We build small assembly machines and fit air-driven pushers at most stations. We need a compact double-acting air cylinder that reports both ends of its stroke, for use across all of them.

1. Force: 188 N theoretical push at 6 bar, and at least 125 N pull. Working pressure is 1 to 10 bar, proof pressure 16 bar.
2. Stroke: 15 mm, never short and at most 2 mm over, at 50 to 500 mm/s. Our valves meter the exhaust.
3. It stops 1.3 kg from 500 mm/s at either end without outside buffers. The load runs on its own slide, and the rod may turn.
4. Room: 40 x 40 mm across and 60 mm long with the rod in, sensors included. Leads leave at the rear, which stands free. Mass without leads: 160 g at most.
5. Mounting: four holes on a 25.5 mm square, for M5 screws right through or M6 screws from either end, with M5 heads sunk.
6. Air: two M5 ports to ISO 16030, on one face. Rod end: M5 female, at least 6 mm of full thread.
7. Each sensor is wired in series with one 24 V controller input: 10 to 30 V, 5 to 20 mA, drop under 4 V, leakage under 1 mA. It shows its state by a lamp, and is set or replaced with a small screwdriver while the cylinder stays bolted down.
8. Sensor leads: 3 m, two cores, free ends, proof against a 20 N pull.
9. Surroundings: -10 to 60 °C, oil mist; sensors to IP67.
10. Volume: 30,000 a year. Works cost: 16 euros with both sensors.
11. The maker is a pneumatics shop that machines and moulds small parts. It has no welding, and assembles by hand at small bench machines.

The designer's answer:

**What the brief fixes**

1. *Bore and rod.* 188 N at 0.6 MPa needs 313 mm², so the bore is 20 mm (314 mm²). A 12 mm rod would leave 201 mm² and pull 121 N, which is short. A 10 mm rod leaves 236 mm² and pulls 141 N. At 10 bar the push is 314 N.

2. *The blow.* 1.3 kg at 0.5 m/s carries ½ × 1.3 × 0.25 = 0.16 J. With metered exhaust the air forces nearly balance at steady speed, so this energy sets the blow. If a stop yields 0.4 mm with a force that rises evenly, the peak is 2 × 0.16 / 0.0004 ≈ 800 N. That is more than the piston's 503 N at proof pressure, so it sizes the load path.

**Fitting 15 mm of stroke into 60 mm**

3. *One block for barrel, mounting and sensor rail.* The alternative is a tube between two end blocks. Each block needs about 11 mm for an M5 port and a tube seal. Add 15.5 mm of piston stack, 3 mm of cushions, 15.4 mm of travel and 4.5 mm of rod tip, and it is about 60 mm long: no room to spare, and more pieces. In a single body the ports open beside the cover's nose and the piston's tail and take little length of their own. From the front the stack is 2.5 (lip and circlip) + 9.1 (cover) + 1.5 + 15.4 + 15.5 + 1.5 + 4.0 (rear seat) = 49.5 mm, or 54 mm with the rod tip.

4. *Section.* The 9 mm counterbores on the 25.5 mm square leave 0.75 mm to the side of a 36 mm square. The body is 6063-T6 extrusion. 30,000 bodies use about 1.5 km of profile, which pays for a die that forms the sensor grooves at no machining cost. Steel would weigh nearly three times as much and break the mass limit.

5. *Cushions.* Air cushions need a sleeve of perhaps 5 mm at each end; even without the 3 mm of soft stops that makes about 61 mm, which is too long. Urethane rings stand 1.5 mm proud and snap into dovetailed recesses. Four notches let air across the piston face at the start of a stroke.

**Closing the two ends**

6. *Rear.* A second circlip would add about 2.3 mm, a groove and a bought piece. Cost decides for a collar, 0.7 mm thick and 1.4 mm high, rolled over a stainless closure on a bench machine. At proof pressure it holds 346 mm² × 1.6 MPa ≈ 555 N; a blow at 10 bar gives about 1.1 kN. Its strength is estimated at 3 kN, still to be tested. The price is that the rear cannot be reopened.

7. *Front.* A DIN 472 circlip, 22 x 1, holds the rod cover, so the seals of cover and piston can be replaced. A blow at 10 bar puts about 1.1 kN on it, or roughly 33 MPa on the groove's face.

8. *Seals that never meet an edge.* The bore steps from 22.03 to 21.03 to 20.03 mm by 30° ramps. The cover's O-ring first touches behind the circlip groove, the piston seal behind the front port. In service the piston seal stays between 20.5 and 38.4 mm from the front; the port drillings lie at 7 to 9 and 43 to 45 mm.

9. *Air.* Each port ends in a 2 mm drilling. At 500 mm/s the flow is 157 cm³/s, or 50 m/s through it, far below the speed of sound. The cover's nose and the piston's tail are reduced, so neither blocks its drilling.

**Rod and piston**

10. The rod is 304, ground and hard chromed. Its 8 mm flats leave 1.5 mm round the M5 thread. It slides in the hard-anodised cover; a split acetal ring carries the piston. The supports stand about 35 mm apart, middle to middle, with the rod in and 20 mm with it out, which is why the load needs its own slide.

11. Washer, spacer and piston are clamped against the rod's shoulder by flaring the rod's hollow end into the piston. A nut would add length and need locking. At the front stop the blow passes through the hollow section: 800 N / 14.2 mm² = 56 MPa. The bonded ferrite magnet has 0.2 mm of end play, so it is never clamped.

**Sensing inside the envelope**

12. Sensors of 8 mm on brackets would make 44 mm across. Magnetic switches flush in T-grooves add nothing. Each is 19 mm long but they stand 16.5 mm apart, so they cannot share a groove: each portless face has two, 8 mm apart.

13. The sensing points lie 17.2 and 33.7 mm behind the front face. The magnet's middle stops at 17.6 and 33.0 mm, so both are within 1 mm, the magnet's end play included. A switch is on within about 3.7 mm, so the two ranges do not overlap.

14. An M2.5 screw bears on the groove's floor and jacks a nut up under the lips. At 0.2 N m it gives about 0.2 / (0.2 × 0.0025) = 400 N. One turn back frees the switch to slide out at the rear.

**How each piece is made**

- Body: extruded, sawn, milled, bored, honed, hard anodised. The bores are cut 0.03 mm over size for the coat.
- Closure, cover, spacer, piston: turned, with the faces that must run true to each other cut in one chucking. The cover is hard anodised.
- Rod: turned, flats milled, tumbled, ground, chromed with thread and spigot masked.
- Spacer washer and switch nut: stamped from 304; the nut is drilled and tapped.
- Cushions (TPU), wear ring (acetal), switch case (PBT), lamp window (PC): injection moulded. The case is moulded round its nut, and the lead bush on the lead's sheath.
- Switch screw: cold headed, thread rolled. Label: die-cut film.
- Switch board: FR4, reflowed with lead-free solder.
- Bought: circlip, three O-rings, rod and piston seals, magnet, leads, potting resin.

**Order of assembly**

1. Fit O-ring and cushion to the closure, push it into the body, roll the collar.
2. Stack washer, spacer, magnet and piston with its O-ring on the rod; flare the end. Add piston seal and wear ring.
3. Push this group in from the front.
4. Fit seal, O-ring and cushion to the cover; slide it over the rod; fit the circlip. Test pressure, leakage and stroke.
5. For each switch: bond the window, solder the lead, lay board and bush in the case, pot under vacuum, start the screw.
6. Slide the switches in from the rear, set them, tighten to 0.1 to 0.2 N m. The leads run out at the rear. Stick the label on.

For service, the circlip opens the front.

**Check against the brief**

1. Force: met, 188 N push and 141 N pull at 6 bar. Proof pressure and starting at 1 bar: to be tested.
2. Stroke: 15.4 mm nominal, but "never short" isn't shown: the general limits of cover, closure, spacer and piston can take 0.35 of the 0.4 mm to spare, before washer, cushions and body take their share. The whole spread must be worked out, and limits tightened or travel lengthened to suit, before release. Spread and speed range to be tested.
3. Stopping 1.3 kg: to be tested, as cushion force and collar strength are estimates.
4. Room: met, 36 x 36.1 mm with the label, 54 mm long. Mass: met by estimate, about 140 g.
5. Mounting: met. The M6 thread shares a 5.3 mm hole with the M5 screw, so it has only about 65 % of full flank depth; 11 mm of full thread makes up for it.
6. Ports met; rod thread met, 7 mm.
7. Drop is estimated at 3.1 to 3.8 V and leakage at 0.75 mA: to be tested over 10 to 30 V, 5 to 20 mA and -10 to 60 °C. Lamp, setting and replacement: met.
8. Leads: 3 m and two cores, met; 20 N pull to be tested.
9. Temperature, oil mist and IP67: to be tested.
10. Cost: not costed, so the 16 euros stay open until prices and bench times at 30,000 a year are added up. The single extrusion, rolled collar, flared rod and moulded switches serve it.
11. No welding: met. Hand assembly: met, with rolling, flaring and potting at bench machines.

Further weak spots: the cover has 0.3 mm of end room, of which limits and coats can take 0.26 mm; and rolling crazes the collar's coat, though outside the seal. Cracks can start there, so the collar must be masked from the coat or proved under repeated blows.

design.py (build123d, millimetres) builds the pieces and their assembly, and ends with product, the parts list, where each made piece names the folder of its shop programs. Its other words: bodies: what moves as one, the first standing still; joins: how the copies of a body hold; joints: a tree, each at 0 in the pose drawn; flexible: thin and springy; stops: copies that meet at the end of a range; cables: drawn only; order: each copy with the way it comes from, and how far; show: about six seconds of the product at work; set: formed after fitting; yearly: how many are made in a year; spec: the ratings, loads, sizes and flows of such a product; drives: what moves each axis; tools: tool points with their payload; tolerances: datums, sizes and fits that matter, by piece.

FILE: design.py
"""Compact double-acting air cylinder, 20 mm bore, with cushions, a magnet piston and two two-wire position switches."""
import math

from build123d import *


# ---- Cylinder. Each round piece lies along its own z, which points to the rear. ----
BORE = 20
STROKE = 15
TRAVEL = STROKE + 0.4  # between the cushions: the stroke may be 2 over, but never short
LENGTH = 34.5 + STROKE
EDGE = 0.2  # edge break
LEAD_IN = 0.3
RAMP_ANGLE = 30  # lead-ins for the seals
DRILL_POINT = 140
COAT_ROOM = 0.03  # the body's bores are cut so much over size: the hard coat closes them by 0.025

# Body: the extruded section
SIDE = 36
ACROSS_CORNERS = 47
CORNER_BLEND = 1.5
CORED_BORE = 19  # as extruded
GROOVE_PITCH = 8  # T-grooves for 4.5 mm slot switches
GROOVE_MOUTH = 4.8
GROOVE_WIDTH = 6.6
GROOVE_DEPTH = 4.5
GROOVE_LIP = 1
GROOVE_R = 0.4
LIP_R = 0.2  # leaves a flat of 0.5 under each lip for the switch's nut
GROOVED_FACES = (0, 90, 180)

# Body: mounting holes, through for M5 and tapped M6 from both ends
MOUNT_PITCH = 25.5
MOUNT_DRILL = 5.3  # clears M5 to ISO 273 fine
MOUNT_THREAD, MOUNT_THREAD_PITCH = 6, 1
MOUNT_THREAD_DEPTH = 11 + 2 * MOUNT_THREAD_PITCH  # full thread below the counterbore, and the tap's lead
CBORE_D = 9
CBORE_DEPTH = 5.5

# Body: ports M5 x 0.8 to ISO 16030, for fittings with a 4 mm stud and a face gasket
M5, M5_PITCH, M5_DRILL = 5, 0.8, 4.2
TAP_LEAD = TAP_ROOM = 1.5 * M5_PITCH  # a bottoming tap's lead, and the hole under its tip
PORTS = (8, LENGTH - 5.5)
PORT_FULL_THREAD = 4.5
PORT_THREAD_DEPTH = PORT_FULL_THREAD + TAP_LEAD
PORT_DRILL_DEPTH = PORT_THREAD_DEPTH + TAP_ROOM  # flat bottom
PORT_ORIFICE = 2

# Body: the bore steps down from the circlip's seat to the neck and on to the barrel, each time by a ramp.
# The cover's O-ring first touches at the neck, past the circlip's groove; the piston seal first touches at the barrel, past the front port.
SEAT_D, SEAT_DEPTH = 22 + COAT_ROOM, 3.3
NECK_D, NECK_DEPTH = 21 + COAT_ROOM, 9.5
BARREL_D = BORE + COAT_ROOM  # 20 H9 with its coat
CLIP_EDGE, CLIP_SLOT, CLIP_GROOVE = 1.5, 1.2, 23 + COAT_ROOM  # DIN 472, 22 x 1: with its coat the groove is 23 H12 x 1.1 H13
CLIP_T, CLIP_LUG, CLIP_BACK, CLIP_HOLE, CLIP_GAP = 1, 4.2, 2.5, 2, 5.1
CLIP_TURN = 95  # its gap looks toward the ports

# Body: the rear seat is as wide as the neck. A trench round its mouth leaves a collar, which is rolled down on the closure's bevel
REAR_SEAT_DEPTH = 4
COLLAR_WALL, COLLAR_HEIGHT, TRENCH_WIDTH = 0.7, 1.4, 1.5
COLLAR_OVERLAP = 0.9  # how far the rolled collar reaches in over the closure

# Cushions and their dovetailed recesses
CUSHION_D, CUSHION_BORE, CUSHION_PROUD = 15.4, 11, 1.5
CUSHION_BARB = 0.35
NOTCH_WIDTH, NOTCH_DEPTH, NOTCHES = 2, 0.6, 4
RECESS_DEPTH, RECESS_FLOOR_D, RECESS_R = 1, 16.4, 0.2

# Rod cover
COVER_AT = CLIP_EDGE + CLIP_T  # the air holds it against the circlip
COVER_PLAY = 0.3  # between its cone and the seat's ramp; limits and coats take 0.26 at most, so the circlip always enters
COVER_LENGTH = 9.1
COVER_FLANGE_D = 21.9  # square-edged, for the circlip
PLUG_D = 20.96  # register of cover and closure
COVER_PLUG = 4.7  # where the register ends
COVER_BOSS_D, COVER_BOSS = 12.5, 1.8
COVER_NOSE_D = 18.4  # air from the front port passes round it
GUIDE_D = 10.05  # as bored; 10 E8 with its hard coat
COVER_RING = (18, 1.5)  # O-ring, bore and cord
COVER_GROOVE_AT, COVER_GROOVE_D, COVER_GROOVE_WIDTH = 2.1, 18.6, 1.9
ROD_SEAL_AT, ROD_SEAL_GROOVE_D, ROD_SEAL_GROOVE_WIDTH = 1, 14, 2.8
ROD_SEAL_HEIGHT, ROD_SEAL_FLARE, ROD_SEAL_LIP = 2.4, 0.25, 0.6

# Rear closure
CLOSURE_AT = LENGTH - REAR_SEAT_DEPTH
CLOSURE_RIM, CLOSURE_T = 2.7, 3.8
CLOSURE_BEVEL = CLOSURE_T - CLOSURE_RIM  # at 45 degrees, under the body's collar
CLOSURE_RING = (19, 1)  # O-ring, bore and cord
CLOSURE_GROOVE_AT, CLOSURE_GROOVE_D, CLOSURE_GROOVE_WIDTH = 0.7, 19.5, 1.4

# Piston stack, front to rear, clamped metal on metal between the rod's shoulder and its flared end
WASHER_D, WASHER_BORE, WASHER_T = 17, 6.2, 1
MAGNET_D, MAGNET_BORE, MAGNET_T = 19.5, 12, 4
MAGNET_PLAY = 0.2  # the brittle ring is never clamped
SPACER_D, SPACER_BORE, SPACER_FLANGE = 18.5, 6.1, 1.3
SPACER_HUB, SPACER_HUB_D = MAGNET_T + MAGNET_PLAY, MAGNET_BORE - MAGNET_PLAY / 2
PISTON_D, PISTON_LENGTH, PISTON_BORE, PISTON_LAND = 19.5, 9, 6, 0.9
SPIGOT_RING = (6, 1)  # O-ring between the chambers, bore and cord
SPIGOT_GLAND_D, SPIGOT_GLAND_DEPTH = 7.5, 1.5
PISTON_TAIL_D, PISTON_TAIL = 17, 1.4  # air from the rear port passes round it
PISTON_SINK = 1.5  # 90 degree countersink for the rod's flared end
SEAL_GROOVE_D, SEAL_GROOVE_WIDTH = 14, 2.5
PISTON_SEAL_D, PISTON_SEAL_BORE, PISTON_SEAL_WIDTH = 20.6, 13.8, 2
WEAR_GROOVE_AT, WEAR_GROOVE_D, WEAR_GROOVE_WIDTH = 2 * PISTON_LAND + SEAL_GROOVE_WIDTH, 17.85, 2.5
WEAR_RING_D, WEAR_RING_WIDTH, WEAR_RING_SPLIT = BORE - 0.15, WEAR_GROOVE_WIDTH - 0.2, 1.5
WASHER_AT = COVER_AT + COVER_LENGTH + CUSHION_PROUD + TRAVEL
SPACER_AT = WASHER_AT + WASHER_T
PISTON_AT = SPACER_AT + SPACER_FLANGE + SPACER_HUB

# Piston rod
ROD_D = 9.96  # ground size; 10 f8 with its chrome
ROD_OUT = 4.5
ROD_FLATS, ROD_FLATS_LENGTH, ROD_TURN = 8, 3, -10
ROD_FULL_THREAD = 7
ROD_THREAD_DEPTH = ROD_FULL_THREAD + 2 * M5_PITCH
ROD_DRILL_DEPTH = ROD_THREAD_DEPTH + 2 * M5_PITCH
ROD_SHOULDER = ROD_OUT + WASHER_AT
SPIGOT_D = PISTON_BORE - 0.02  # slides into the piston
FLARE_AT = ROD_OUT + PISTON_AT + PISTON_LENGTH - PISTON_SINK
FLARE, FLARE_TIP = 0.9, 0.5  # how far the hollow end is spread, and its wall at the rim
SPIGOT_END = FLARE_AT + 1.6  # before it is flared
CUP_D, CUP_DEPTH = M5_DRILL, 2.2  # the hollow in that end

LABEL_LENGTH, LABEL_WIDTH, LABEL_T, LABEL_R = 23, 3.5, 0.1, 0.5

# ---- Switch. x runs from its nose to its lead, z up from the groove's floor. ----
SWITCHES = ((-GROOVE_PITCH / 2, 9), (GROOVE_PITCH / 2, 25.5))  # noses of the front and the rear switch
SWITCH_LENGTH, SWITCH_WIDTH = 19, 4.5
DRAFT = 1
LIFT = 0.3  # the screw jacks the case so far off the floor; loosened, it drops and slides
FOOT_CHAMFER = 0.3  # the case's lower edges clear the radii of the groove's floor
FLANK_AT, FLANK_WIDTH, FLANK_HEIGHT = 5, 6.3, 3.35  # flanks under the groove's lips
POCKET_FROM, POCKET_WIDTH, POCKET_LEDGE = 5.6, 4.7, 2.6
VAULT_FROM, VAULT_WIDTH, VAULT_HEIGHT = 5, 3.3, 3.8  # room over the board, open past both its ends
SCREW_AT = 2.1
SCREW_HEAD_D, SCREW_SLOT = 3, 0.5
SCREW_HEAD, SCREW_SLOT_DEPTH = 0.6, 0.5
SCREW_TURNS = (75, 20)
SCREW_THREAD, SCREW_PITCH = 2.5, 0.45  # M2.5
SCREW_LENGTH = GROOVE_DEPTH - SCREW_HEAD  # its tip bears on the groove's floor
NUT_LENGTH, NUT_SPAN, NUT_T, NUT_R = 2 * SCREW_AT, 6.2, 2, 0.8  # moulded into the nose
NUT_SINK = 0.25  # countersink that takes the thread's run-out
NUT_AT = GROOVE_DEPTH - GROOVE_LIP - NUT_T
PLAY = 0.05
BOND_LINE = 0.1  # round the window
WINDOW_AT, WINDOW_LENGTH, WINDOW_WIDTH, WINDOW_R = 10, 3.2, 2.2, 0.3
WINDOW_RIM, WINDOW_RIM_T = 0.3, 0.5
GATE_AT = WINDOW_LENGTH / 2 + WINDOW_RIM  # the window's gate, at the lower edge of its rim's end, faces the open vault
GATE_WIDTH, GATE_DEPTH, VESTIGE = 0.8, 0.25, 0.5  # its section, and the most that it stands proud once cut
HOLLOW_LENGTH, HOLLOW_WIDTH, HOLLOW_DEPTH = 1.6, 1, 0.35  # in the window, over the lamp
LEAD_D, CORE_D = 3.4, 1.1
CONDUCTOR_D = 0.55  # 0.2 mm2
SLEEVE_D, SLEEVE_LENGTH = 4.4, 3  # the part of the lead's bush that stands out behind the case
BUSH_AT, BUSH_NECK = 16.8, 4  # the sheath ends at the bush's inner face
BUSH_FOOT = 0.2  # its flat underside, on which the loosened switch's tail slides
EAR_LENGTH, EAR_SPAN = 1.2, 5.2  # the bush's ears, ahead of the case's rear wall
ARCH_LEAN = 3  # sides of the way out for lead and bush, which squeeze its neck

# Switch board
BOARD_LENGTH, BOARD_WIDTH, BOARD_T, BOARD_R = 10, 4.4, 0.8, 0.5
BOARD_AT = POCKET_FROM + 0.1 + BOARD_LENGTH / 2
BOARD_Z = POCKET_LEDGE - BOARD_T
LEAD_Z = BOARD_Z + BOARD_T / 2
BOARD_END = BOARD_AT + BOARD_LENGTH / 2
WIRE_PAD_AT = BOARD_END - 1.5  # blue lies on top of the board, brown under it
SOT23, SOT883, LAMP = (3.2, 3.4, 1.3), (1.2, 1.2, 0.6), (1.4, 0.8, 0.9)  # room of a part: along, across, high
CHIP, CHIP_ACROSS = (1.7, 0.8, 0.7), (0.8, 1.7, 0.7)
BOARD_PARTS = {  # x, y, side of the board, room
    "U1": (8.2, 0, -1, SOT23),  # magnetoresistive sensor, toward the bore; on within 3.7 of the magnet's middle
    "Q1": (11.55, 0.6, -1, SOT883),  # output transistor
    "R3": (10.45, 0.45, -1, CHIP_ACROSS),  # holds Q1 off until the sensor wakes
    "C1": (7, -1.1, 1, CHIP),  # sensor's decoupling
    "Q2": (8.3, 0, 1, SOT883),  # with R1 and D3, the sensor's regulator
    "D3": (6.82, 1.1, 1, CHIP),
    "R1": (8.58, 1.1, 1, CHIP),
    "D1": (11.9, 0, 1, CHIP),  # against reversed leads
    "D2": (11.9, 1.1, 1, CHIP),  # surge suppressor
    "D4": (WINDOW_AT, 0, 1, LAMP),  # lamp
    "R2": (9.4, -1.1, 1, CHIP),  # lamp's series resistor
    "D5": (11.9, -1.1, 1, CHIP),  # carries the load past the lamp
}

# The leads' way behind the switches; each runs on for 3 m to flying ends
LEAD_LEVEL = SIDE - GROOVE_DEPTH + LEAD_Z
LEAD_WAYS = (
    [((-4, 38, LEAD_LEVEL), (0, 1, 0)), ((-2.8, 49.5, 33.3), (0.25, 0.96, -0.08)), ((2.5, 61, 30.3), (0.55, 0.82, -0.15)), ((16.5, 80, 30), (0.59, 0.8, 0.04)), ((36.5, 104, 32), (0.7, 0.71, 0.03)), ((50, 116, 32), (0.78, 0.62, 0))],
    [((4, 51, LEAD_LEVEL), (0, 1, 0)), ((5.5, 68, 35), (0.17, 0.98, 0.11)), ((10.5, 87, 37), (0.32, 0.94, 0.11)), ((27, 116, 40), (0.68, 0.73, 0.03)), ((41, 128, 40), (0.82, 0.57, 0))],
)
STRIPPED = 8

UP = (Align.CENTER, Align.CENTER, Align.MIN)
SLOPE = math.tan(math.radians(RAMP_ANGLE))
RAMP = LEAD_IN / SLOPE


def section(points, blends=()):
    """A half section of (radius, z) points, to be revolved about Z; blends are (point, radius)."""
    with BuildSketch(Plane.XZ) as half:
        with BuildLine():
            Polyline(*points, close=True)
        make_face()
        for point, radius in blends:
            fillet(half.vertices().sort_by_distance((*point, 0))[0], radius)
    return half.sketch


def band(d_in, d_out, start, width):
    """The half section of a plain ring or groove."""
    return section([(d_in / 2, start), (d_out / 2, start), (d_out / 2, start + width), (d_in / 2, start + width)])


def drill_point(d):
    return d / 2 / math.tan(math.radians(DRILL_POINT / 2))


def m5_hole(thread_depth, drill_depth, point=0):
    """A blind M5 hole from z = 0 inward, with its countersink and the drill's point."""
    return [(0, 0), (M5 / 2 + EDGE, 0), (M5 / 2, EDGE), (M5 / 2, thread_depth), (M5_DRILL / 2, thread_depth),
            (M5_DRILL / 2, drill_depth), (0, drill_depth + point)]


def recess(face, way):
    """The dovetailed recess for a cushion, sunk from the face at that z along way."""
    corner = (RECESS_FLOOR_D / 2, face + way * RECESS_DEPTH)
    return section([(0, face), (CUSHION_D / 2, face), corner, (0, corner[1])], [(corner, RECESS_R)])


def body_section():
    """The extrusion: the ports' face looks along +x, the other three carry two T-grooves each."""
    with BuildSketch() as profile:
        Rectangle(SIDE, SIDE)
        Circle(ACROSS_CORNERS / 2, mode=Mode.INTERSECT)
        fillet(profile.vertices(), CORNER_BLEND)
        for face in GROOVED_FACES:
            with Locations(Rot(0, 0, face)), Locations((0, SIDE / 2 - GROOVE_DEPTH)), GridLocations(GROOVE_PITCH, 0, 2, 1):
                Rectangle(GROOVE_WIDTH, GROOVE_DEPTH - GROOVE_LIP, align=(Align.CENTER, Align.MIN), mode=Mode.SUBTRACT)
                Rectangle(GROOVE_MOUTH, GROOVE_DEPTH, align=(Align.CENTER, Align.MIN), mode=Mode.SUBTRACT)
        for depth, radius in ((0, GROOVE_R), (GROOVE_DEPTH, GROOVE_R), (GROOVE_LIP, LIP_R)):
            fillet([v for v in profile.vertices() if min(abs(v.X), abs(v.Y)) < GROOVE_PITCH and math.isclose(max(abs(v.X), abs(v.Y)), SIDE / 2 - depth)], radius)
        Circle(CORED_BORE / 2, mode=Mode.SUBTRACT)
    return profile.sketch


def make_body(staked=True):
    """Front face on z = 0. The rear seat's collar is rolled over the closure after it is fitted."""
    seat, neck, bore, cbore = SEAT_D / 2, NECK_D / 2, BARREL_D / 2, CBORE_D / 2
    collar, root = neck + COLLAR_WALL, LENGTH - COLLAR_HEIGHT
    with BuildPart() as body:
        extrude(body_section(), amount=LENGTH)
        # circlip's seat, neck, barrel and the closure's seat
        revolve(section([(0, 0), (seat + LEAD_IN, 0), (seat, RAMP), (seat, SEAT_DEPTH), (neck, SEAT_DEPTH + (seat - neck) / SLOPE), (neck, NECK_DEPTH),
                         (bore, NECK_DEPTH + (neck - bore) / SLOPE), (bore, CLOSURE_AT), (neck, CLOSURE_AT), (neck, LENGTH - RAMP),
                         (neck + LEAD_IN, LENGTH), (0, LENGTH)]), Axis.Z, mode=Mode.SUBTRACT)
        revolve(band(BORE, CLIP_GROOVE, CLIP_EDGE, CLIP_SLOT), Axis.Z, mode=Mode.SUBTRACT)
        revolve(band(2 * collar, 2 * (collar + TRENCH_WIDTH), root, COLLAR_HEIGHT), Axis.Z, mode=Mode.SUBTRACT)
        # mounting holes
        for end, way in ((0, 180), (LENGTH, 0)):
            with Locations(Location((0, 0, end), (way, 0, 0))), GridLocations(MOUNT_PITCH, MOUNT_PITCH, 2, 2):
                CounterBoreHole(MOUNT_THREAD / 2, cbore, CBORE_DEPTH, CBORE_DEPTH + MOUNT_THREAD_DEPTH)
                Hole(MOUNT_DRILL / 2, LENGTH)
        # ports
        port = revolve(section(m5_hole(PORT_THREAD_DEPTH, PORT_DRILL_DEPTH)), Axis.Z, mode=Mode.PRIVATE)
        with Locations(*[Location((SIDE / 2, 0, z), (0, -90, 0)) for z in PORTS]):
            add(port, mode=Mode.SUBTRACT)
            Cylinder(PORT_ORIFICE / 2, SIDE / 2, align=UP, mode=Mode.SUBTRACT)
        if staked:  # the collar leans in by 45 degrees, and keeps its volume
            plug, rim, tip = PLUG_D / 2, CLOSURE_AT + CLOSURE_RIM, (COLLAR_WALL - LEAD_IN) / math.sqrt(2)
            revolve(band(BORE, 2 * collar + TRENCH_WIDTH, root, COLLAR_HEIGHT), Axis.Z, mode=Mode.SUBTRACT)
            revolve(section([(neck, root), (neck, rim + plug - neck), (plug - COLLAR_OVERLAP, rim + COLLAR_OVERLAP),
                             (plug - COLLAR_OVERLAP + tip, rim + COLLAR_OVERLAP + tip), (collar, root + COLLAR_WALL / 2), (collar, root)]), Axis.Z)
    return body.part


def cover_cone(d):
    """Where the rod cover's cone has that diameter."""
    return SEAT_DEPTH - COVER_PLAY - COVER_AT + (SEAT_D - d) / 2 / SLOPE


def make_rod_cover():
    """The face that bears on the circlip lies on z = 0; the cone behind the flange stops on the seat's ramp."""
    boss, flange, plug, nose, guide = COVER_BOSS_D / 2, COVER_FLANGE_D / 2, PLUG_D / 2, COVER_NOSE_D / 2, GUIDE_D / 2
    with BuildPart() as cover:
        revolve(section([(guide + EDGE, -COVER_BOSS), (boss - EDGE, -COVER_BOSS), (boss, EDGE - COVER_BOSS), (boss, 0), (flange, 0),
                         (flange, cover_cone(COVER_FLANGE_D)), (plug, cover_cone(PLUG_D)), (plug, COVER_PLUG - EDGE), (plug - EDGE, COVER_PLUG),
                         (nose, COVER_PLUG), (nose, COVER_LENGTH - LEAD_IN), (nose - LEAD_IN, COVER_LENGTH), (guide + LEAD_IN, COVER_LENGTH),
                         (guide + LEAD_IN, COVER_LENGTH - RECESS_DEPTH), (guide, COVER_LENGTH - RECESS_DEPTH - LEAD_IN), (guide, EDGE - COVER_BOSS)]), Axis.Z)
        revolve(band(COVER_GROOVE_D, SEAT_D, COVER_GROOVE_AT, COVER_GROOVE_WIDTH), Axis.Z, mode=Mode.SUBTRACT)
        revolve(band(ROD_D, ROD_SEAL_GROOVE_D, ROD_SEAL_AT, ROD_SEAL_GROOVE_WIDTH), Axis.Z, mode=Mode.SUBTRACT)
        revolve(recess(COVER_LENGTH, -1), Axis.Z, mode=Mode.SUBTRACT)
    return cover.part


def make_rear_closure():
    """The face toward the piston lies on z = 0."""
    plug = PLUG_D / 2
    with BuildPart() as closure:
        revolve(section([(0, 0), (plug - EDGE, 0), (plug, EDGE), (plug, CLOSURE_RIM), (plug - CLOSURE_BEVEL, CLOSURE_T), (0, CLOSURE_T)]), Axis.Z)
        revolve(band(CLOSURE_GROOVE_D, NECK_D, CLOSURE_GROOVE_AT, CLOSURE_GROOVE_WIDTH), Axis.Z, mode=Mode.SUBTRACT)
        revolve(recess(0, 1), Axis.Z, mode=Mode.SUBTRACT)
    return closure.part


def make_cushion():
    """Its barbed foot stands on z = 0; the notches let air under the piston at the stroke's end."""
    height, rim, hole = RECESS_DEPTH + CUSHION_PROUD, CUSHION_D / 2, CUSHION_BORE / 2
    with BuildPart() as cushion:
        revolve(section([(hole, 0), (rim, 0), (rim + CUSHION_BARB, LEAD_IN), (rim, RECESS_DEPTH), (rim - EDGE, height), (hole, height)]), Axis.Z)
        with BuildSketch(Plane.XY.offset(height)):
            with PolarLocations(rim, NOTCHES):
                Rectangle(rim, NOTCH_WIDTH)
        extrude(amount=-NOTCH_DEPTH, mode=Mode.SUBTRACT)
    return cushion.part


def make_piston_rod(flared=True):
    """Tip on z = 0. The spigot's hollow end is flared into the piston's countersink."""
    rod, spigot, cup, flat, floor = ROD_D / 2, SPIGOT_D / 2, CUP_D / 2, ROD_FLATS / 2, SPIGOT_END - CUP_DEPTH
    if flared:
        rim, tip = PISTON_BORE / 2 + FLARE, FLARE_TIP / math.sqrt(2)
        end = [(spigot, FLARE_AT), (rim, FLARE_AT + FLARE), (rim - tip, FLARE_AT + FLARE + tip), (cup, FLARE_AT + tip)]
    else:
        end = [(spigot, SPIGOT_END - RAMP), (spigot - LEAD_IN, SPIGOT_END), (cup, SPIGOT_END)]
    with BuildPart() as piston_rod:
        revolve(section([(0, 0), (rod - LEAD_IN, 0), (rod, RAMP), (rod, ROD_SHOULDER), (spigot, ROD_SHOULDER), *end,
                         (cup, floor), (0, floor - drill_point(CUP_D))]), Axis.Z)
        revolve(section(m5_hole(ROD_THREAD_DEPTH, ROD_DRILL_DEPTH, drill_point(M5_DRILL))), Axis.Z, mode=Mode.SUBTRACT)
        for side in (1, -1):  # flats for an 8 mm spanner; each runs out in a ramp, up which the rod seal's lip climbs
            extrude(section([(side * flat, 0), (side * flat, ROD_FLATS_LENGTH), (side * ROD_D, ROD_FLATS_LENGTH + (ROD_D - flat) / SLOPE), (side * ROD_D, 0)]),
                    amount=ROD_D, both=True, mode=Mode.SUBTRACT)
    return piston_rod.part


def make_piston():
    """The face toward the spacer lies on z = 0; the spacer's hub closes the gland of the spigot's O-ring."""
    rim, tail, hole, gland, step = PISTON_D / 2, PISTON_TAIL_D / 2, PISTON_BORE / 2, SPIGOT_GLAND_D / 2, PISTON_LENGTH - PISTON_TAIL
    with BuildPart() as piston:
        revolve(section([(gland + EDGE, 0), (rim - EDGE, 0), (rim, EDGE), (rim, step - LEAD_IN), (rim - LEAD_IN, step), (tail, step),
                         (tail, PISTON_LENGTH - EDGE), (tail - EDGE, PISTON_LENGTH), (hole + PISTON_SINK, PISTON_LENGTH), (hole, PISTON_LENGTH - PISTON_SINK),
                         (hole, SPIGOT_GLAND_DEPTH), (gland, SPIGOT_GLAND_DEPTH), (gland, EDGE)]), Axis.Z)
        revolve(band(SEAL_GROOVE_D, BORE, PISTON_LAND, SEAL_GROOVE_WIDTH), Axis.Z, mode=Mode.SUBTRACT)
        revolve(band(WEAR_GROOVE_D, BORE, WEAR_GROOVE_AT, WEAR_GROOVE_WIDTH), Axis.Z, mode=Mode.SUBTRACT)
    return piston.part


def make_spacer_washer():
    with BuildPart() as washer:
        Cylinder(WASHER_D / 2, WASHER_T, align=UP)
        Hole(WASHER_BORE / 2)
    return washer.part


def make_spacer():
    """Carries the magnet on its hub, and is the piston's stop on the rod."""
    height, rim, hub, hole = SPACER_FLANGE + SPACER_HUB, SPACER_D / 2, SPACER_HUB_D / 2, SPACER_BORE / 2
    with BuildPart() as spacer:
        revolve(section([(hole + LEAD_IN, 0), (rim, 0), (rim, SPACER_FLANGE), (hub, SPACER_FLANGE), (hub, height - LEAD_IN),
                         (hub - LEAD_IN, height), (hole, height), (hole, LEAD_IN)]), Axis.Z)
    return spacer.part


def make_magnet_ring():
    with BuildPart() as magnet:
        Cylinder(MAGNET_D / 2, MAGNET_T, align=UP)
        Hole(MAGNET_BORE / 2)
    return magnet.part


def make_wear_ring():
    with BuildPart() as ring:
        with BuildSketch():
            Circle(WEAR_RING_D / 2)
            Circle(WEAR_GROOVE_D / 2, mode=Mode.SUBTRACT)
            Rectangle(WEAR_RING_SPLIT, BORE, align=(Align.CENTER, Align.MAX), mode=Mode.SUBTRACT)
        extrude(amount=WEAR_RING_WIDTH)
    return ring.part


def make_piston_seal():
    """Two-way seal with a waisted section, at its free size; middle plane on z = 0."""
    bead = PISTON_SEAL_WIDTH / 2
    inner, outer = PISTON_SEAL_BORE / 2 + bead, PISTON_SEAL_D / 2 - bead
    with BuildPart() as seal:
        with BuildSketch(Plane.XZ):
            with Locations((inner, 0), (outer, 0)):
                Circle(bead)
        revolve(axis=Axis.Z)
    return seal.part


def make_rod_seal():
    """U-cup at its free size: heel on z = 0, lips toward the pressure."""
    inner, outer, heel = ROD_D / 2, ROD_SEAL_GROOVE_D / 2, ROD_SEAL_HEIGHT / 2
    inner_lip, outer_lip = inner - ROD_SEAL_FLARE, outer + ROD_SEAL_FLARE
    with BuildPart() as seal:
        revolve(section([(inner + PLAY, 0), (outer - PLAY, 0), (outer - PLAY, heel), (outer_lip, ROD_SEAL_HEIGHT - LEAD_IN),
                         (outer_lip - ROD_SEAL_LIP / 2, ROD_SEAL_HEIGHT), (outer_lip - ROD_SEAL_LIP, ROD_SEAL_HEIGHT), ((inner + outer) / 2, heel),
                         (inner_lip + ROD_SEAL_LIP, ROD_SEAL_HEIGHT), (inner_lip + ROD_SEAL_LIP / 2, ROD_SEAL_HEIGHT),
                         (inner_lip, ROD_SEAL_HEIGHT - LEAD_IN), (inner + PLAY, heel)]), Axis.Z)
    return seal.part


def make_o_ring(bore, cord):
    with BuildPart() as ring:
        Torus((bore + cord) / 2, cord / 2)
    return ring.part


def make_cover_o_ring():
    return make_o_ring(*COVER_RING)


def make_closure_o_ring():
    return make_o_ring(*CLOSURE_RING)


def make_spigot_o_ring():
    return make_o_ring(*SPIGOT_RING)


def make_circlip():
    """Sprung into its groove, with the gap at -y."""
    outer = CLIP_GROOVE / 2
    reach, across = outer - CLIP_LUG + CLIP_HOLE, CLIP_GAP / 2 + CLIP_HOLE
    turn = math.asin(across / reach)
    with BuildPart() as ring:
        with BuildSketch() as flat:
            Circle(outer + CLIP_BACK)
            with Locations((0, -0.2 * CLIP_BACK)):
                Circle(outer - 0.8 * CLIP_BACK, mode=Mode.SUBTRACT)  # the ring thins toward its lugs
            with Locations(Rot(0, 0, math.degrees(turn))), Locations((-CLIP_GAP / 4, -outer)):
                Rectangle(2 * CLIP_HOLE + CLIP_GAP / 2, 2 * CLIP_LUG)
            mirror(about=Plane.YZ)
            Circle(outer, mode=Mode.INTERSECT)
            Rectangle(CLIP_GAP, 2 * outer, align=(Align.CENTER, Align.MAX), mode=Mode.SUBTRACT)
            fillet(flat.vertices(), 0.2 * CLIP_BACK)
            with Locations(*[(side * across, -reach * math.cos(turn)) for side in (-1, 1)]):
                Circle(CLIP_HOLE / 2, mode=Mode.SUBTRACT)  # for the pliers
        extrude(amount=CLIP_T)
    return ring.part


def make_label():
    with BuildPart() as label:
        with BuildSketch():
            RectangleRounded(LABEL_LENGTH, LABEL_WIDTH, LABEL_R)
        extrude(amount=LABEL_T)
    return label.part


def strip(start, end, width, radius, level=LIFT):
    """A rounded rectangle on the underside of case or bush, from start to end along the switch."""
    with BuildSketch(Plane.XY.offset(level)) as outline:
        with Locations(((start + end) / 2, 0)):
            RectangleRounded(end - start, width, radius)
    return outline.sketch


def arch(at, radius):
    """The lead's way across the switch, open below."""
    lean = math.radians(ARCH_LEAN)
    spring = (radius * math.cos(lean), LEAD_Z + radius * math.sin(lean))
    foot = spring[0] + (spring[1] - LIFT) * math.tan(lean)
    with BuildSketch(Plane.YZ.offset(at)) as way:
        with BuildLine():
            Polyline(spring, (foot, LIFT), (-foot, LIFT), (-spring[0], spring[1]))
            ThreePointArc(spring, (0, LEAD_Z + radius), (-spring[0], spring[1]))
        make_face()
    return way.sketch


def switch_pocket():
    """The room in the case, open below: a ledge for the board, a vault over its parts, and the seat of the lead's bush."""
    with BuildPart() as pocket:
        extrude(strip(POCKET_FROM, BUSH_AT + 2 * LEAD_IN, POCKET_WIDTH, LEAD_IN), amount=POCKET_LEDGE - LIFT, taper=DRAFT / 2)
        extrude(strip(VAULT_FROM, BUSH_AT, VAULT_WIDTH, LEAD_IN), amount=VAULT_HEIGHT - LIFT, taper=DRAFT)
        extrude(strip(BUSH_AT, BUSH_AT + EAR_LENGTH, EAR_SPAN, EDGE), amount=POCKET_LEDGE - LIFT, taper=DRAFT / 2)
        extrude(strip(BUSH_AT, SWITCH_LENGTH + 1, BUSH_NECK, EDGE), amount=LEAD_Z - LIFT, taper=ARCH_LEAN)
        extrude(arch(BUSH_AT - LEAD_IN, LEAD_D / 2 + PLAY), amount=SWITCH_LENGTH - BUSH_AT + 1, dir=(1, 0, 0))
    return pocket.part


def make_switch_case():
    """Moulded round its nut, which lies between the roof and the foot of the nose; the screw passes through all three."""
    pocket, nut = switch_pocket(), make_switch_nut()
    with BuildPart() as case:
        extrude(strip(-1, SWITCH_LENGTH, SWITCH_WIDTH, LEAD_IN), amount=GROOVE_DEPTH - LIFT, taper=DRAFT)
        extrude(strip(FLANK_AT, SWITCH_LENGTH, FLANK_WIDTH, LEAD_IN), amount=FLANK_HEIGHT - LIFT, taper=DRAFT)
        extrude(strip(-1, SWITCH_LENGTH, FLANK_WIDTH, LEAD_IN), amount=NUT_AT - LIFT, taper=DRAFT)
        split(bisect_by=Plane.YZ)
        with BuildSketch(Plane.YZ):
            with Locations((0, LIFT)), GridLocations(FLANK_WIDTH, 0, 2, 1):
                RegularPolygon(FOOT_CHAMFER, 4)
        extrude(amount=SWITCH_LENGTH, mode=Mode.SUBTRACT)
        add(pocket, mode=Mode.SUBTRACT)
        with Locations((SCREW_AT, 0, NUT_AT)):
            add(nut, mode=Mode.SUBTRACT)
        with Locations((SCREW_AT, 0, GROOVE_DEPTH)):
            CounterBoreHole(SCREW_THREAD / 2 + 2 * PLAY, SCREW_HEAD_D / 2 + 2 * PLAY, GROOVE_LIP + NUT_T / 2, GROOVE_DEPTH)
        with BuildSketch(Plane.XY.offset(GROOVE_DEPTH)):
            with Locations((WINDOW_AT, 0)):
                RectangleRounded(WINDOW_LENGTH + 2 * BOND_LINE, WINDOW_WIDTH + 2 * BOND_LINE, WINDOW_R)
        extrude(amount=VAULT_HEIGHT - GROOVE_DEPTH, mode=Mode.SUBTRACT)
    return case.part


def make_lamp_window():
    """Its rim lies under z = 0, against the case's roof."""
    with BuildPart() as window:
        with BuildSketch():
            RectangleRounded(WINDOW_LENGTH, WINDOW_WIDTH, WINDOW_R)
        extrude(amount=GROOVE_DEPTH - VAULT_HEIGHT)
        with BuildSketch():
            RectangleRounded(WINDOW_LENGTH + 2 * WINDOW_RIM, WINDOW_WIDTH + 2 * WINDOW_RIM, WINDOW_R)
        extrude(amount=-WINDOW_RIM_T)
        with BuildSketch(Plane.XY.offset(-WINDOW_RIM_T)):
            RectangleRounded(HOLLOW_LENGTH, HOLLOW_WIDTH, WINDOW_R)
        extrude(amount=HOLLOW_DEPTH, mode=Mode.SUBTRACT)
    return window.part


def make_switch_board():
    with BuildPart() as board:
        with BuildSketch():
            RectangleRounded(BOARD_LENGTH, BOARD_WIDTH, BOARD_R)
        extrude(amount=BOARD_T)
    return board.part


def make_lead_bush():
    """Moulded onto the lead's sheath. Its ears take a pull on the lead into the case, its neck dams the resin, and its sleeve eases the bend."""
    with BuildPart() as bush:
        extrude(strip(BUSH_AT, BUSH_AT + EAR_LENGTH, EAR_SPAN, EDGE, BUSH_FOOT), amount=POCKET_LEDGE - BUSH_FOOT)
        with Locations((SWITCH_LENGTH, 0, BUSH_FOOT)):
            Box(SWITCH_LENGTH - BUSH_AT, BUSH_NECK, LEAD_Z - BUSH_FOOT, align=(Align.MAX, Align.CENTER, Align.MIN))
        with Locations(Location((SWITCH_LENGTH, 0, LEAD_Z), (0, 90, 0))):
            Cylinder(SLEEVE_D / 2, SLEEVE_LENGTH, align=UP)
            Cylinder(LEAD_D / 2, SWITCH_LENGTH, mode=Mode.SUBTRACT)
        split(bisect_by=Plane.XY.offset(BUSH_FOOT))
    return bush.part


def make_potting():
    """Resin that fills the case up to the bush. It is dosed under vacuum, in behind the board, and rises through the gap ahead of it."""
    pocket, board, window = switch_pocket(), make_switch_board(), make_lamp_window()
    with BuildPart() as resin:
        add(pocket)
        split(bisect_by=Plane.YZ.offset(BUSH_AT), keep=Keep.BOTTOM)
        with Locations((BOARD_AT, 0, BOARD_Z)):
            add(board, mode=Mode.SUBTRACT)
        with Locations((WINDOW_AT, 0, VAULT_HEIGHT)):
            add(window, mode=Mode.SUBTRACT)
        for x, y, side, (along, across, high) in BOARD_PARTS.values():
            with Locations((x, y, LEAD_Z + side * (BOARD_T + high) / 2)):
                Box(along, across, high, mode=Mode.SUBTRACT)
        with Locations((WINDOW_AT + GATE_AT, 0, VAULT_HEIGHT)):
            Box(VESTIGE + BOND_LINE, GATE_WIDTH + 2 * BOND_LINE, WINDOW_RIM_T, align=(Align.MIN, Align.CENTER, Align.MAX), mode=Mode.SUBTRACT)
        with BuildSketch(Plane.YZ.offset(BUSH_AT)):
            with Locations((0, LEAD_Z)):
                Rectangle(CORE_D, 2 * CORE_D)
        extrude(amount=WIRE_PAD_AT - CORE_D - BUSH_AT, mode=Mode.SUBTRACT)
    return resin.part


def make_switch_nut():
    """Its wings reach under the groove's lips."""
    with BuildPart() as nut:
        with BuildSketch():
            RectangleRounded(NUT_LENGTH, NUT_SPAN, NUT_R)
        extrude(amount=NUT_T)
        with Locations((0, 0, NUT_T)):
            CounterSinkHole(SCREW_THREAD / 2, SCREW_THREAD / 2 + NUT_SINK, NUT_T, 90)
    return nut.part


def make_switch_screw():
    """Slotted M2.5 jack screw; the head's underside lies on z = 0."""
    shank, head = SCREW_THREAD / 2, SCREW_HEAD_D / 2
    with BuildPart() as screw:
        revolve(section([(0, -SCREW_LENGTH), (shank - LEAD_IN, -SCREW_LENGTH), (shank, LEAD_IN - SCREW_LENGTH), (shank, 0), (head, 0),
                         (head, SCREW_HEAD), (0, SCREW_HEAD)], [((head, SCREW_HEAD), LEAD_IN)]), Axis.Z)
        with Locations((0, 0, SCREW_HEAD - SCREW_SLOT_DEPTH)):
            Box(SCREW_HEAD_D + 1, SCREW_SLOT, SCREW_HEAD, align=UP, mode=Mode.SUBTRACT)
    return screw.part


def on_axis(y, turn=0):
    """On the bore's axis, y behind the front face, with the piece's z toward the rear."""
    return Location((0, y, SIDE / 2), (-90, 0, turn))


def in_switches(x=0, z=0, turns=(0, 0)):
    """The same place in the front and in the rear switch."""
    return [Location((across, nose + x, SIDE - GROOVE_DEPTH + z), (0, 0, 90 + turn)) for (across, nose), turn in zip(SWITCHES, turns)]


def lead(n):
    """The sheath of a switch's lead, and its brown and blue cores at the board and at the free end."""
    (across, nose), way, rear = SWITCHES[n - 1], LEAD_WAYS[n - 1], (0, 1, 0)
    (x, y, z), (dx, dy, _) = way[-1]
    sheath = [((across, nose + BUSH_AT, LEAD_LEVEL), rear), *way]
    runs = [(LEAD_D, "#b9bcb0 plastic", sheath)]
    for side, colour in ((-1, "brown plastic"), (1, "blue plastic")):
        rise, on_pad = side * CORE_D / 2, side * (BOARD_T + CONDUCTOR_D) / 2
        runs.append((CONDUCTOR_D, "tin", [((across, nose + at, LEAD_LEVEL + on_pad), rear) for at in (WIRE_PAD_AT, BOARD_END)]))
        runs.append((CORE_D, colour, [((across, nose + at, LEAD_LEVEL + rise), rear) for at in (BOARD_END, BUSH_AT)]))
        runs.append((CORE_D, colour, [((x + out * dx, y + out * dy, z + rise), (dx, dy, 0)) for out in (0, STRIPPED)]))
    return [{"d": d, "finish": finish, "through": [[f"switch {n}", list(at), list(heading)] for at, heading in points]} for d, finish, points in runs]


def switch_joints(n):
    """A turn back on its screw frees the switch, which then slides along its groove and out at the rear."""
    across, nose = SWITCHES[n - 1]
    tip = [across, nose + SCREW_AT, SIDE - GROOVE_DEPTH]
    # The groove is open in front too, with no stop; the range ends where the nose comes level with the front face
    return [{"name": f"setting {n}", "type": "slide", "on": "frame", "moves": f"switch {n}", "at": tip, "axis": [0, 1, 0], "range": [-nose, LENGTH - nose],
             "comes_out": True, "after": {f"clamp {n}": 360}, "holds_by": [f"Switch screw-{n}", "Body-1"]},
            {"name": f"clamp {n}", "type": "screw", "on": f"switch {n}", "moves": f"screw {n}", "at": tip, "axis": [0, 0, 1], "pitch": SCREW_PITCH,
             "range": [0, 360 * math.ceil(SCREW_LENGTH / SCREW_PITCH)], "comes_out": True}]


def switch_steps(n):
    below = [0, 0, -1]
    return [{"group": f"switch {n}", "steps": [
                {"put": [f"Switch nut-{n}"]},
                {"put": [f"Switch case-{n}"], "from": [1, 0, 0], "travel": 8},  # moulded round it
                {"put": [f"Lamp window-{n}"], "from": below, "travel": 8},
                {"put": [f"Switch board-{n}", f"Lead bush-{n}"], "from": below, "travel": 8},  # with the lead soldered on (lead-free solder SAC305, Sn96.5 Ag3 Cu0.5), and the bush wet with resin
                {"put": [f"Potting-{n}"], "in_place": "poured"},
                {"put": [f"Switch screw-{n}"], "from": [0, 0, 1], "travel": 8}]},
            {"put": [f"@switch {n}"], "from": [0, 1, 0], "travel": LENGTH}]  # it slides in loose, and is then set at 0.1 to 0.2 N m with weak thread lock

if __name__ == "__main__":
    cushion, case, window, board = make_cushion(), make_switch_case(), make_lamp_window(), make_switch_board()
    bush, potting, nut, screw = make_lead_bush(), make_potting(), make_switch_nut(), make_switch_screw()
    assembly = Compound(children=[
        on_axis(0) * make_body(),  # Body-1
        on_axis(CLOSURE_AT) * make_rear_closure(),  # Rear closure-1
        on_axis(CLOSURE_AT + CLOSURE_GROOVE_AT + CLOSURE_GROOVE_WIDTH / 2) * make_closure_o_ring(),  # Closure O-ring-1
        on_axis(COVER_AT) * make_rod_cover(),  # Rod cover-1
        on_axis(COVER_AT + COVER_GROOVE_AT + COVER_GROOVE_WIDTH / 2) * make_cover_o_ring(),  # Cover O-ring-1
        on_axis(COVER_AT + ROD_SEAL_AT) * make_rod_seal(),  # Rod seal-1
        on_axis(CLIP_EDGE, CLIP_TURN) * make_circlip(),  # Circlip-1
        on_axis(COVER_AT + COVER_LENGTH - RECESS_DEPTH) * cushion,  # Cushion-1
        Location((0, CLOSURE_AT + RECESS_DEPTH, SIDE / 2), (90, 0, 0)) * cushion,  # Cushion-2
        on_axis(-ROD_OUT, ROD_TURN) * make_piston_rod(),  # Piston rod-1
        on_axis(WASHER_AT) * make_spacer_washer(),  # Spacer washer-1
        on_axis(SPACER_AT) * make_spacer(),  # Spacer-1
        on_axis(PISTON_AT - MAGNET_T) * make_magnet_ring(),  # Magnet ring-1
        on_axis(PISTON_AT) * make_piston(),  # Piston-1
        on_axis(PISTON_AT + SPIGOT_GLAND_DEPTH / 2) * make_spigot_o_ring(),  # Spigot O-ring-1
        on_axis(PISTON_AT + PISTON_LAND + SEAL_GROOVE_WIDTH / 2) * make_piston_seal(),  # Piston seal-1
        on_axis(PISTON_AT + WEAR_GROOVE_AT + (WEAR_GROOVE_WIDTH - WEAR_RING_WIDTH) / 2) * make_wear_ring(),  # Wear ring-1
        Location((SIDE / 2, LENGTH / 2, (SIDE - MOUNT_PITCH) / 2), (0, 90, 90)) * make_label(),  # Label-1
        *[place * case for place in in_switches()],  # Switch case
        *[place * window for place in in_switches(WINDOW_AT, VAULT_HEIGHT)],  # Lamp window
        *[place * board for place in in_switches(BOARD_AT, BOARD_Z)],  # Switch board
        *[place * bush for place in in_switches()],  # Lead bush
        *[place * potting for place in in_switches()],  # Potting
        *[place * nut for place in in_switches(SCREW_AT, NUT_AT)],  # Switch nut
        *[place * screw for place in in_switches(SCREW_AT, SCREW_LENGTH, SCREW_TURNS)],  # Switch screw
    ])

FRONT, REAR = [0, -1, 0], [0, 1, 0]
TIP = [0, -ROD_OUT, SIDE / 2]
RATED_BAR, MOST_BAR, PROOF_BAR = 6, 10, 16
PUSH_PER_BAR = math.pi * BORE ** 2 / 40  # newtons
PAYLOAD_KG = 1.3  # what the cushions stop from 500 mm/s

product = {
    "name": "Compact pneumatic cylinder, 20 mm bore x 15 mm stroke, with two magnetic position switches",
    "yearly": 30000,
    "pieces": {
        "Body": {"folder": "body", "material": "aluminium 6063-T6", "finish": "#c6c7c0 anodised aluminium", "set": True},
        "Rear closure": {"folder": "rear_closure", "material": "stainless steel 303", "finish": "stainless steel"},
        "Rod cover": {"folder": "rod_cover", "material": "aluminium 6061-T6", "finish": "anodised aluminium"},
        "Cushion": {"folder": "cushion", "material": "TPU", "finish": "#d9b65a plastic"},
        "Piston rod": {"folder": "piston_rod", "material": "stainless steel 304", "finish": "chrome", "set": True},
        "Spacer washer": {"folder": "spacer_washer", "material": "stainless steel 304", "finish": "stainless steel"},
        "Spacer": {"folder": "spacer", "material": "aluminium 6061-T6", "finish": "aluminium"},
        "Piston": {"folder": "piston", "material": "aluminium 6061-T6", "finish": "aluminium"},
        "Wear ring": {"folder": "wear_ring", "material": "acetal (POM)", "finish": "white plastic", "flexible": True},
        "Label": {"folder": "label", "material": "PET", "finish": "#2f9a78 plastic"},
        "Switch case": {"folder": "switch_case", "material": "PBT-GF30 V0", "finish": "#c4c6c6 plastic"},
        "Lead bush": {"folder": "lead_bush", "material": "TPU", "finish": "#b8b8bc plastic"},
        "Lamp window": {"folder": "lamp_window", "material": "PC", "finish": "#4d5358 translucent plastic"},
        "Switch board": {"folder": "switch_board", "material": "FR4", "finish": "green plastic"},
        "Switch nut": {"folder": "switch_nut", "material": "stainless steel 304", "finish": "stainless steel",
                       "threads": [{"male": False, "d": SCREW_THREAD, "pitch": SCREW_PITCH, "from": [0, 0, NUT_T], "to": [0, 0, 0]}]},
        "Switch screw": {"folder": "switch_screw", "material": "stainless steel 304", "finish": "stainless steel",
                         "threads": [{"male": True, "d": SCREW_THREAD, "pitch": SCREW_PITCH, "from": [0, 0, -SCREW_PITCH], "to": [0, 0, -SCREW_LENGTH]}]},
        "Circlip": {"bought": "bore circlip DIN 472 22 x 1, groove 23 x 1.1", "material": "spring steel", "finish": "blackened spring steel", "grams": 1,
                    "flexible": True},
        "Cover O-ring": {"bought": "ORING 18x1.5", "material": "rubber NBR", "finish": "black rubber"},
        "Closure O-ring": {"bought": "ORING 19x1", "material": "rubber NBR", "finish": "black rubber"},
        "Spigot O-ring": {"bought": "ORING 6x1", "material": "rubber NBR", "finish": "black rubber"},
        "Rod seal": {"bought": "pneumatic rod seal, U-cup 10 x 14 x 2.4, NBR 70, 16 bar", "material": "rubber NBR", "finish": "black rubber", "grams": 0.2},
        "Piston seal": {"bought": "pneumatic piston seal, two-way 20 x 14 x 2, NBR 70, 16 bar", "material": "rubber NBR", "finish": "black rubber", "grams": 0.4},
        "Magnet ring": {"bought": "ring magnet 19.5 x 12 x 4, bonded ferrite, magnetised along, 65 mT", "material": "ferrite", "finish": "#4a3428 plastic", "grams": 2.7},
        "Potting": {"bought": "clear epoxy potting resin", "material": "epoxy resin", "finish": "clear", "grams": 0.1},
    },
    "bodies": {
        "frame": ["Body-1"],
        "rod": ["Piston rod-1", "Spacer washer-1", "Spacer-1", "Magnet ring-1", "Piston-1", "Spigot O-ring-1", "Piston seal-1", "Wear ring-1"],
        **{f"switch {n}": [f"{piece}-{n}" for piece in ("Switch case", "Lamp window", "Switch board", "Lead bush", "Potting", "Switch nut")] for n in (1, 2)},
        **{f"screw {n}": [f"Switch screw-{n}"] for n in (1, 2)},
    },
    "joins": [
        ["Body-1", "Rear closure-1", "stake"],
        ["Piston rod-1", "Piston-1", "stake"],
        ["Cushion-1", "Rod cover-1", "snap"],
        ["Cushion-2", "Rear closure-1", "snap"],
        ["Label-1", "Body-1", "glue"],  # self-adhesive
        *[[f"{a}-{n}", f"{b}-{n}", "glue"] for n in (1, 2)
          for a, b in (("Lamp window", "Switch case"), ("Lead bush", "Switch case"), ("Potting", "Switch case"), ("Switch board", "Potting"))],
        *[[f"Switch case-{n}", f"Switch nut-{n}", "overmould"] for n in (1, 2)],
    ],
    # Air drives the slide; the rod is free to spin, as nothing keys it.
    "joints": [{"name": "stroke", "type": "turn-slide", "on": "frame", "moves": "rod", "at": [0, COVER_AT, SIDE / 2], "axis": FRONT, "range": [0, TRAVEL]},
               *switch_joints(1), *switch_joints(2)],
    "stops": [{"joint": "stroke.slide", "at": 0, "between": ["Piston-1", "Cushion-2"]},
              {"joint": "stroke.slide", "at": TRAVEL, "between": ["Spacer washer-1", "Cushion-1"]}],
    # These are the push at 6 and 10 bar; the pull, on the ring round the rod, is three quarters of it
    "drives": [{"joint": "stroke.slide", "by": ["Body-1", "Piston-1"], "rated": round(RATED_BAR * PUSH_PER_BAR), "peak": round(MOST_BAR * PUSH_PER_BAR), "speed": 500}],
    "tools": [{"on": "Piston rod-1", "at": TIP, "payload_kg": PAYLOAD_KG}],
    # Air: 1 to 10 bar from the machine's 5/2 valve. The rear port extends the rod, the front port retracts it; the machine's dump valve is the stop.
    # Rail: 24 V DC (10 to 30 V) from the controller, 5 to 20 mA a switch; each switch lies in series with one input.
    # Front switch (rod out): lead 1, brown on J1 and blue on J2 of Switch board-1. Rear switch (rod in): lead 2, likewise on Switch board-2.
    # Cable: 2 x 0.2 mm2 tinned copper in oil-resistant PVC to RoHS, stabilised with calcium and zinc.
    "cables": [*lead(1), *lead(2)],
    # The seals go in greased: the rings are stretched over their lands, and the rod seal is folded through the guide
    "order": [
        {"put": ["Body-1"]},
        {"group": "closure", "steps": [
            {"put": ["Rear closure-1"]},
            {"put": ["Closure O-ring-1"], "from": FRONT, "travel": 8},
            {"put": ["Cushion-2"], "from": FRONT, "travel": 8}]},
        {"put": ["@closure"], "from": REAR, "travel": 15},
        {"group": "piston head", "steps": [
            {"put": ["Piston-1"]},
            {"put": ["Spigot O-ring-1"], "from": FRONT, "travel": 5}]},
        {"group": "piston", "steps": [
            {"put": ["Piston rod-1"]},
            {"put": ["Spacer washer-1"], "from": REAR, "travel": 20},
            {"put": ["Spacer-1"], "from": REAR, "travel": 20},
            {"put": ["Magnet ring-1"], "from": REAR, "travel": 20},
            {"put": ["@piston head"], "from": REAR, "travel": 20},
            {"put": ["Piston seal-1"], "from": REAR, "travel": 15},
            {"put": ["Wear ring-1"], "from": REAR, "travel": 15}]},
        {"put": ["@piston"], "from": FRONT, "travel": LENGTH + 5},
        {"group": "cover", "steps": [
            {"put": ["Rod cover-1"]},
            {"put": ["Rod seal-1"], "from": FRONT, "travel": 10},
            {"put": ["Cover O-ring-1"], "from": REAR, "travel": 12},
            {"put": ["Cushion-1"], "from": REAR, "travel": 8}]},
        {"put": ["@cover"], "from": FRONT, "travel": 25},
        {"put": ["Circlip-1"], "from": FRONT, "travel": 12},
        *switch_steps(1),
        *switch_steps(2),
        {"put": ["Label-1"], "from": [1, 0, 0], "travel": 10},
    ],
    "show": [
        {"move": {"stroke.slide": TRAVEL}, "seconds": 1.2}, {"light": True, "seconds": 0.6}, {"move": {"stroke.slide": 0}, "seconds": 1.2},
        {"move": {"stroke.slide": TRAVEL}, "seconds": 0.5}, {"light": True, "seconds": 0.5}, {"move": {"stroke.slide": 0}, "seconds": 0.5},
        {"move": {"stroke.slide": TRAVEL}, "seconds": 0.5}, {"move": {"stroke.slide": 0}, "seconds": 1},
    ],
    "tolerances": {  # sizes as cut, before any coat
        "Body": {"general": "ISO 2768-mK", "datums": [[0, SIDE / 2 - GROOVE_DEPTH - 1, 0], [BARREL_D / 2, 0, LENGTH / 2]],
                 "features": [{"at": [BARREL_D / 2, 0, LENGTH / 2], "size": "H8", "ra": 0.2},  # Ra 0.4 with its coat
                              {"at": [0, NECK_D / 2, PORTS[0]], "size": "H7", "position": 0.03, "ra": 0.8},
                              {"at": [0, SEAT_D / 2, CLIP_EDGE - 0.5], "size": "H9"},
                              {"at": [0, CLIP_GROOVE / 2, CLIP_EDGE + CLIP_SLOT / 2], "size": "H11"},
                              {"at": [0, (SEAT_D + CLIP_GROOVE) / 4, CLIP_EDGE], "place": 0.03},
                              {"at": [0, (SEAT_D + CLIP_GROOVE) / 4, CLIP_EDGE + CLIP_SLOT], "place": 0.03},
                              {"at": [0, NECK_D / 2, CLOSURE_AT + 1], "size": "H8", "ra": 0.8},
                              {"at": [0, (NECK_D + BARREL_D) / 4, CLOSURE_AT], "place": 0.05}]},
        "Rod cover": {"general": "ISO 2768-fH", "datums": [[COVER_NOSE_D / 2, 0, 0], [PLUG_D / 2, 0, COVER_GROOVE_AT - EDGE]],
                      "features": [{"at": [GUIDE_D / 2, 0, COVER_PLUG + 1], "size": "H8", "position": 0.03, "ra": 0.8},
                                   {"at": [PLUG_D / 2, 0, COVER_GROOVE_AT - EDGE], "size": "h7"},
                                   {"at": [COVER_FLANGE_D / 2, 0, LEAD_IN], "size": "h9"},
                                   {"at": [COVER_GROOVE_D / 2, 0, COVER_GROOVE_AT + COVER_GROOVE_WIDTH / 2], "size": "h9", "ra": 1.6},
                                   {"at": [ROD_SEAL_GROOVE_D / 2, 0, ROD_SEAL_AT + ROD_SEAL_GROOVE_WIDTH / 2], "size": "H9", "ra": 1.6}]},
        "Rear closure": {"general": "ISO 2768-fH", "datums": [[(PLUG_D + RECESS_FLOOR_D) / 4, 0, 0], [PLUG_D / 2, 0, CLOSURE_RIM - LEAD_IN]],
                         "features": [{"at": [PLUG_D / 2, 0, CLOSURE_RIM - LEAD_IN], "size": "h8"},
                                      {"at": [CLOSURE_GROOVE_D / 2, 0, CLOSURE_GROOVE_AT + CLOSURE_GROOVE_WIDTH / 2], "size": "h8", "ra": 1.6}]},
        "Piston rod": {"general": "ISO 2768-fH", "datums": [[ROD_D / 2 - 1, 0, ROD_SHOULDER], [ROD_D / 2, 0, ROD_SHOULDER / 2]],
                       "features": [{"at": [ROD_D / 2, 0, ROD_SHOULDER / 2], "size": "h7", "ra": 0.2},
                                    {"at": [SPIGOT_D / 2, 0, FLARE_AT - 3], "size": "h7", "ra": 0.8}]},
        "Spacer": {"general": "ISO 2768-fH", "datums": [[SPACER_HUB_D / 2, 0, 0], [SPACER_BORE / 2, 0, SPACER_HUB]],
                   "features": [{"at": [SPACER_HUB_D / 2, 0, SPACER_HUB], "size": "h10"}]},
        "Piston": {"general": "ISO 2768-fH", "datums": [[SEAL_GROOVE_D / 2, 0, 0], [PISTON_BORE / 2, 0, PISTON_LENGTH / 2]],
                   "features": [{"at": [PISTON_BORE / 2, 0, PISTON_LENGTH / 2], "size": "H7"},
                                {"at": [SPIGOT_GLAND_D / 2, 0, SPIGOT_GLAND_DEPTH / 2], "size": "H9", "ra": 1.6},
                                {"at": [PISTON_D / 2, 0, WEAR_GROOVE_AT - PISTON_LAND / 2], "size": "h9"},
                                {"at": [WEAR_GROOVE_D / 2, 0, WEAR_GROOVE_AT + WEAR_GROOVE_WIDTH / 2], "size": "h8"},
                                {"at": [SEAL_GROOVE_D / 2, 0, PISTON_LAND + SEAL_GROOVE_WIDTH / 2], "size": "h8", "ra": 0.8}]},
        "Wear ring": {"datums": [[0, (WEAR_RING_D + WEAR_GROOVE_D) / 4, 0]],  # fitted, it is 19.68 to 19.97 across: over the piston's lands, under the bore
                      "features": [{"at": [0, d / 2, WEAR_RING_WIDTH / 2], "size": limits} for d, limits in ((WEAR_GROOVE_D, [-0.06, 0.07]), (WEAR_RING_D, [-0.07, 0.06]))]},
    },
    "spec": {
        "size": [SIDE, LENGTH + ROD_OUT, SIDE],
        "grams": 140,
        "volts": 24,
        "celsius": [-10, 60],
        "mates": [["Body-1", "M5"], ["Body-1", "M6"], ["Body-1", f"holes {MOUNT_PITCH}"], ["Piston rod-1", "M5"]],
        "loads": [{"in": "Body-1", "bar": PROOF_BAR}, {"joint": "stroke.slide", "newtons": round(MOST_BAR * PUSH_PER_BAR)}],
        "flows": [
            {"of": "air", "bar": MOST_BAR, "in": [SIDE / 2 - 1, PORTS[0], SIDE / 2], "out": [0, WASHER_AT - STROKE / 2, (SIDE + CUSHION_D) / 2], "open": {"stroke.slide": 0}},
            {"of": "air", "bar": MOST_BAR, "in": [SIDE / 2 - 1, PORTS[1], SIDE / 2], "out": [0, CLOSURE_AT, SIDE / 2], "open": {"stroke.slide": 0}},
        ],
    },
}
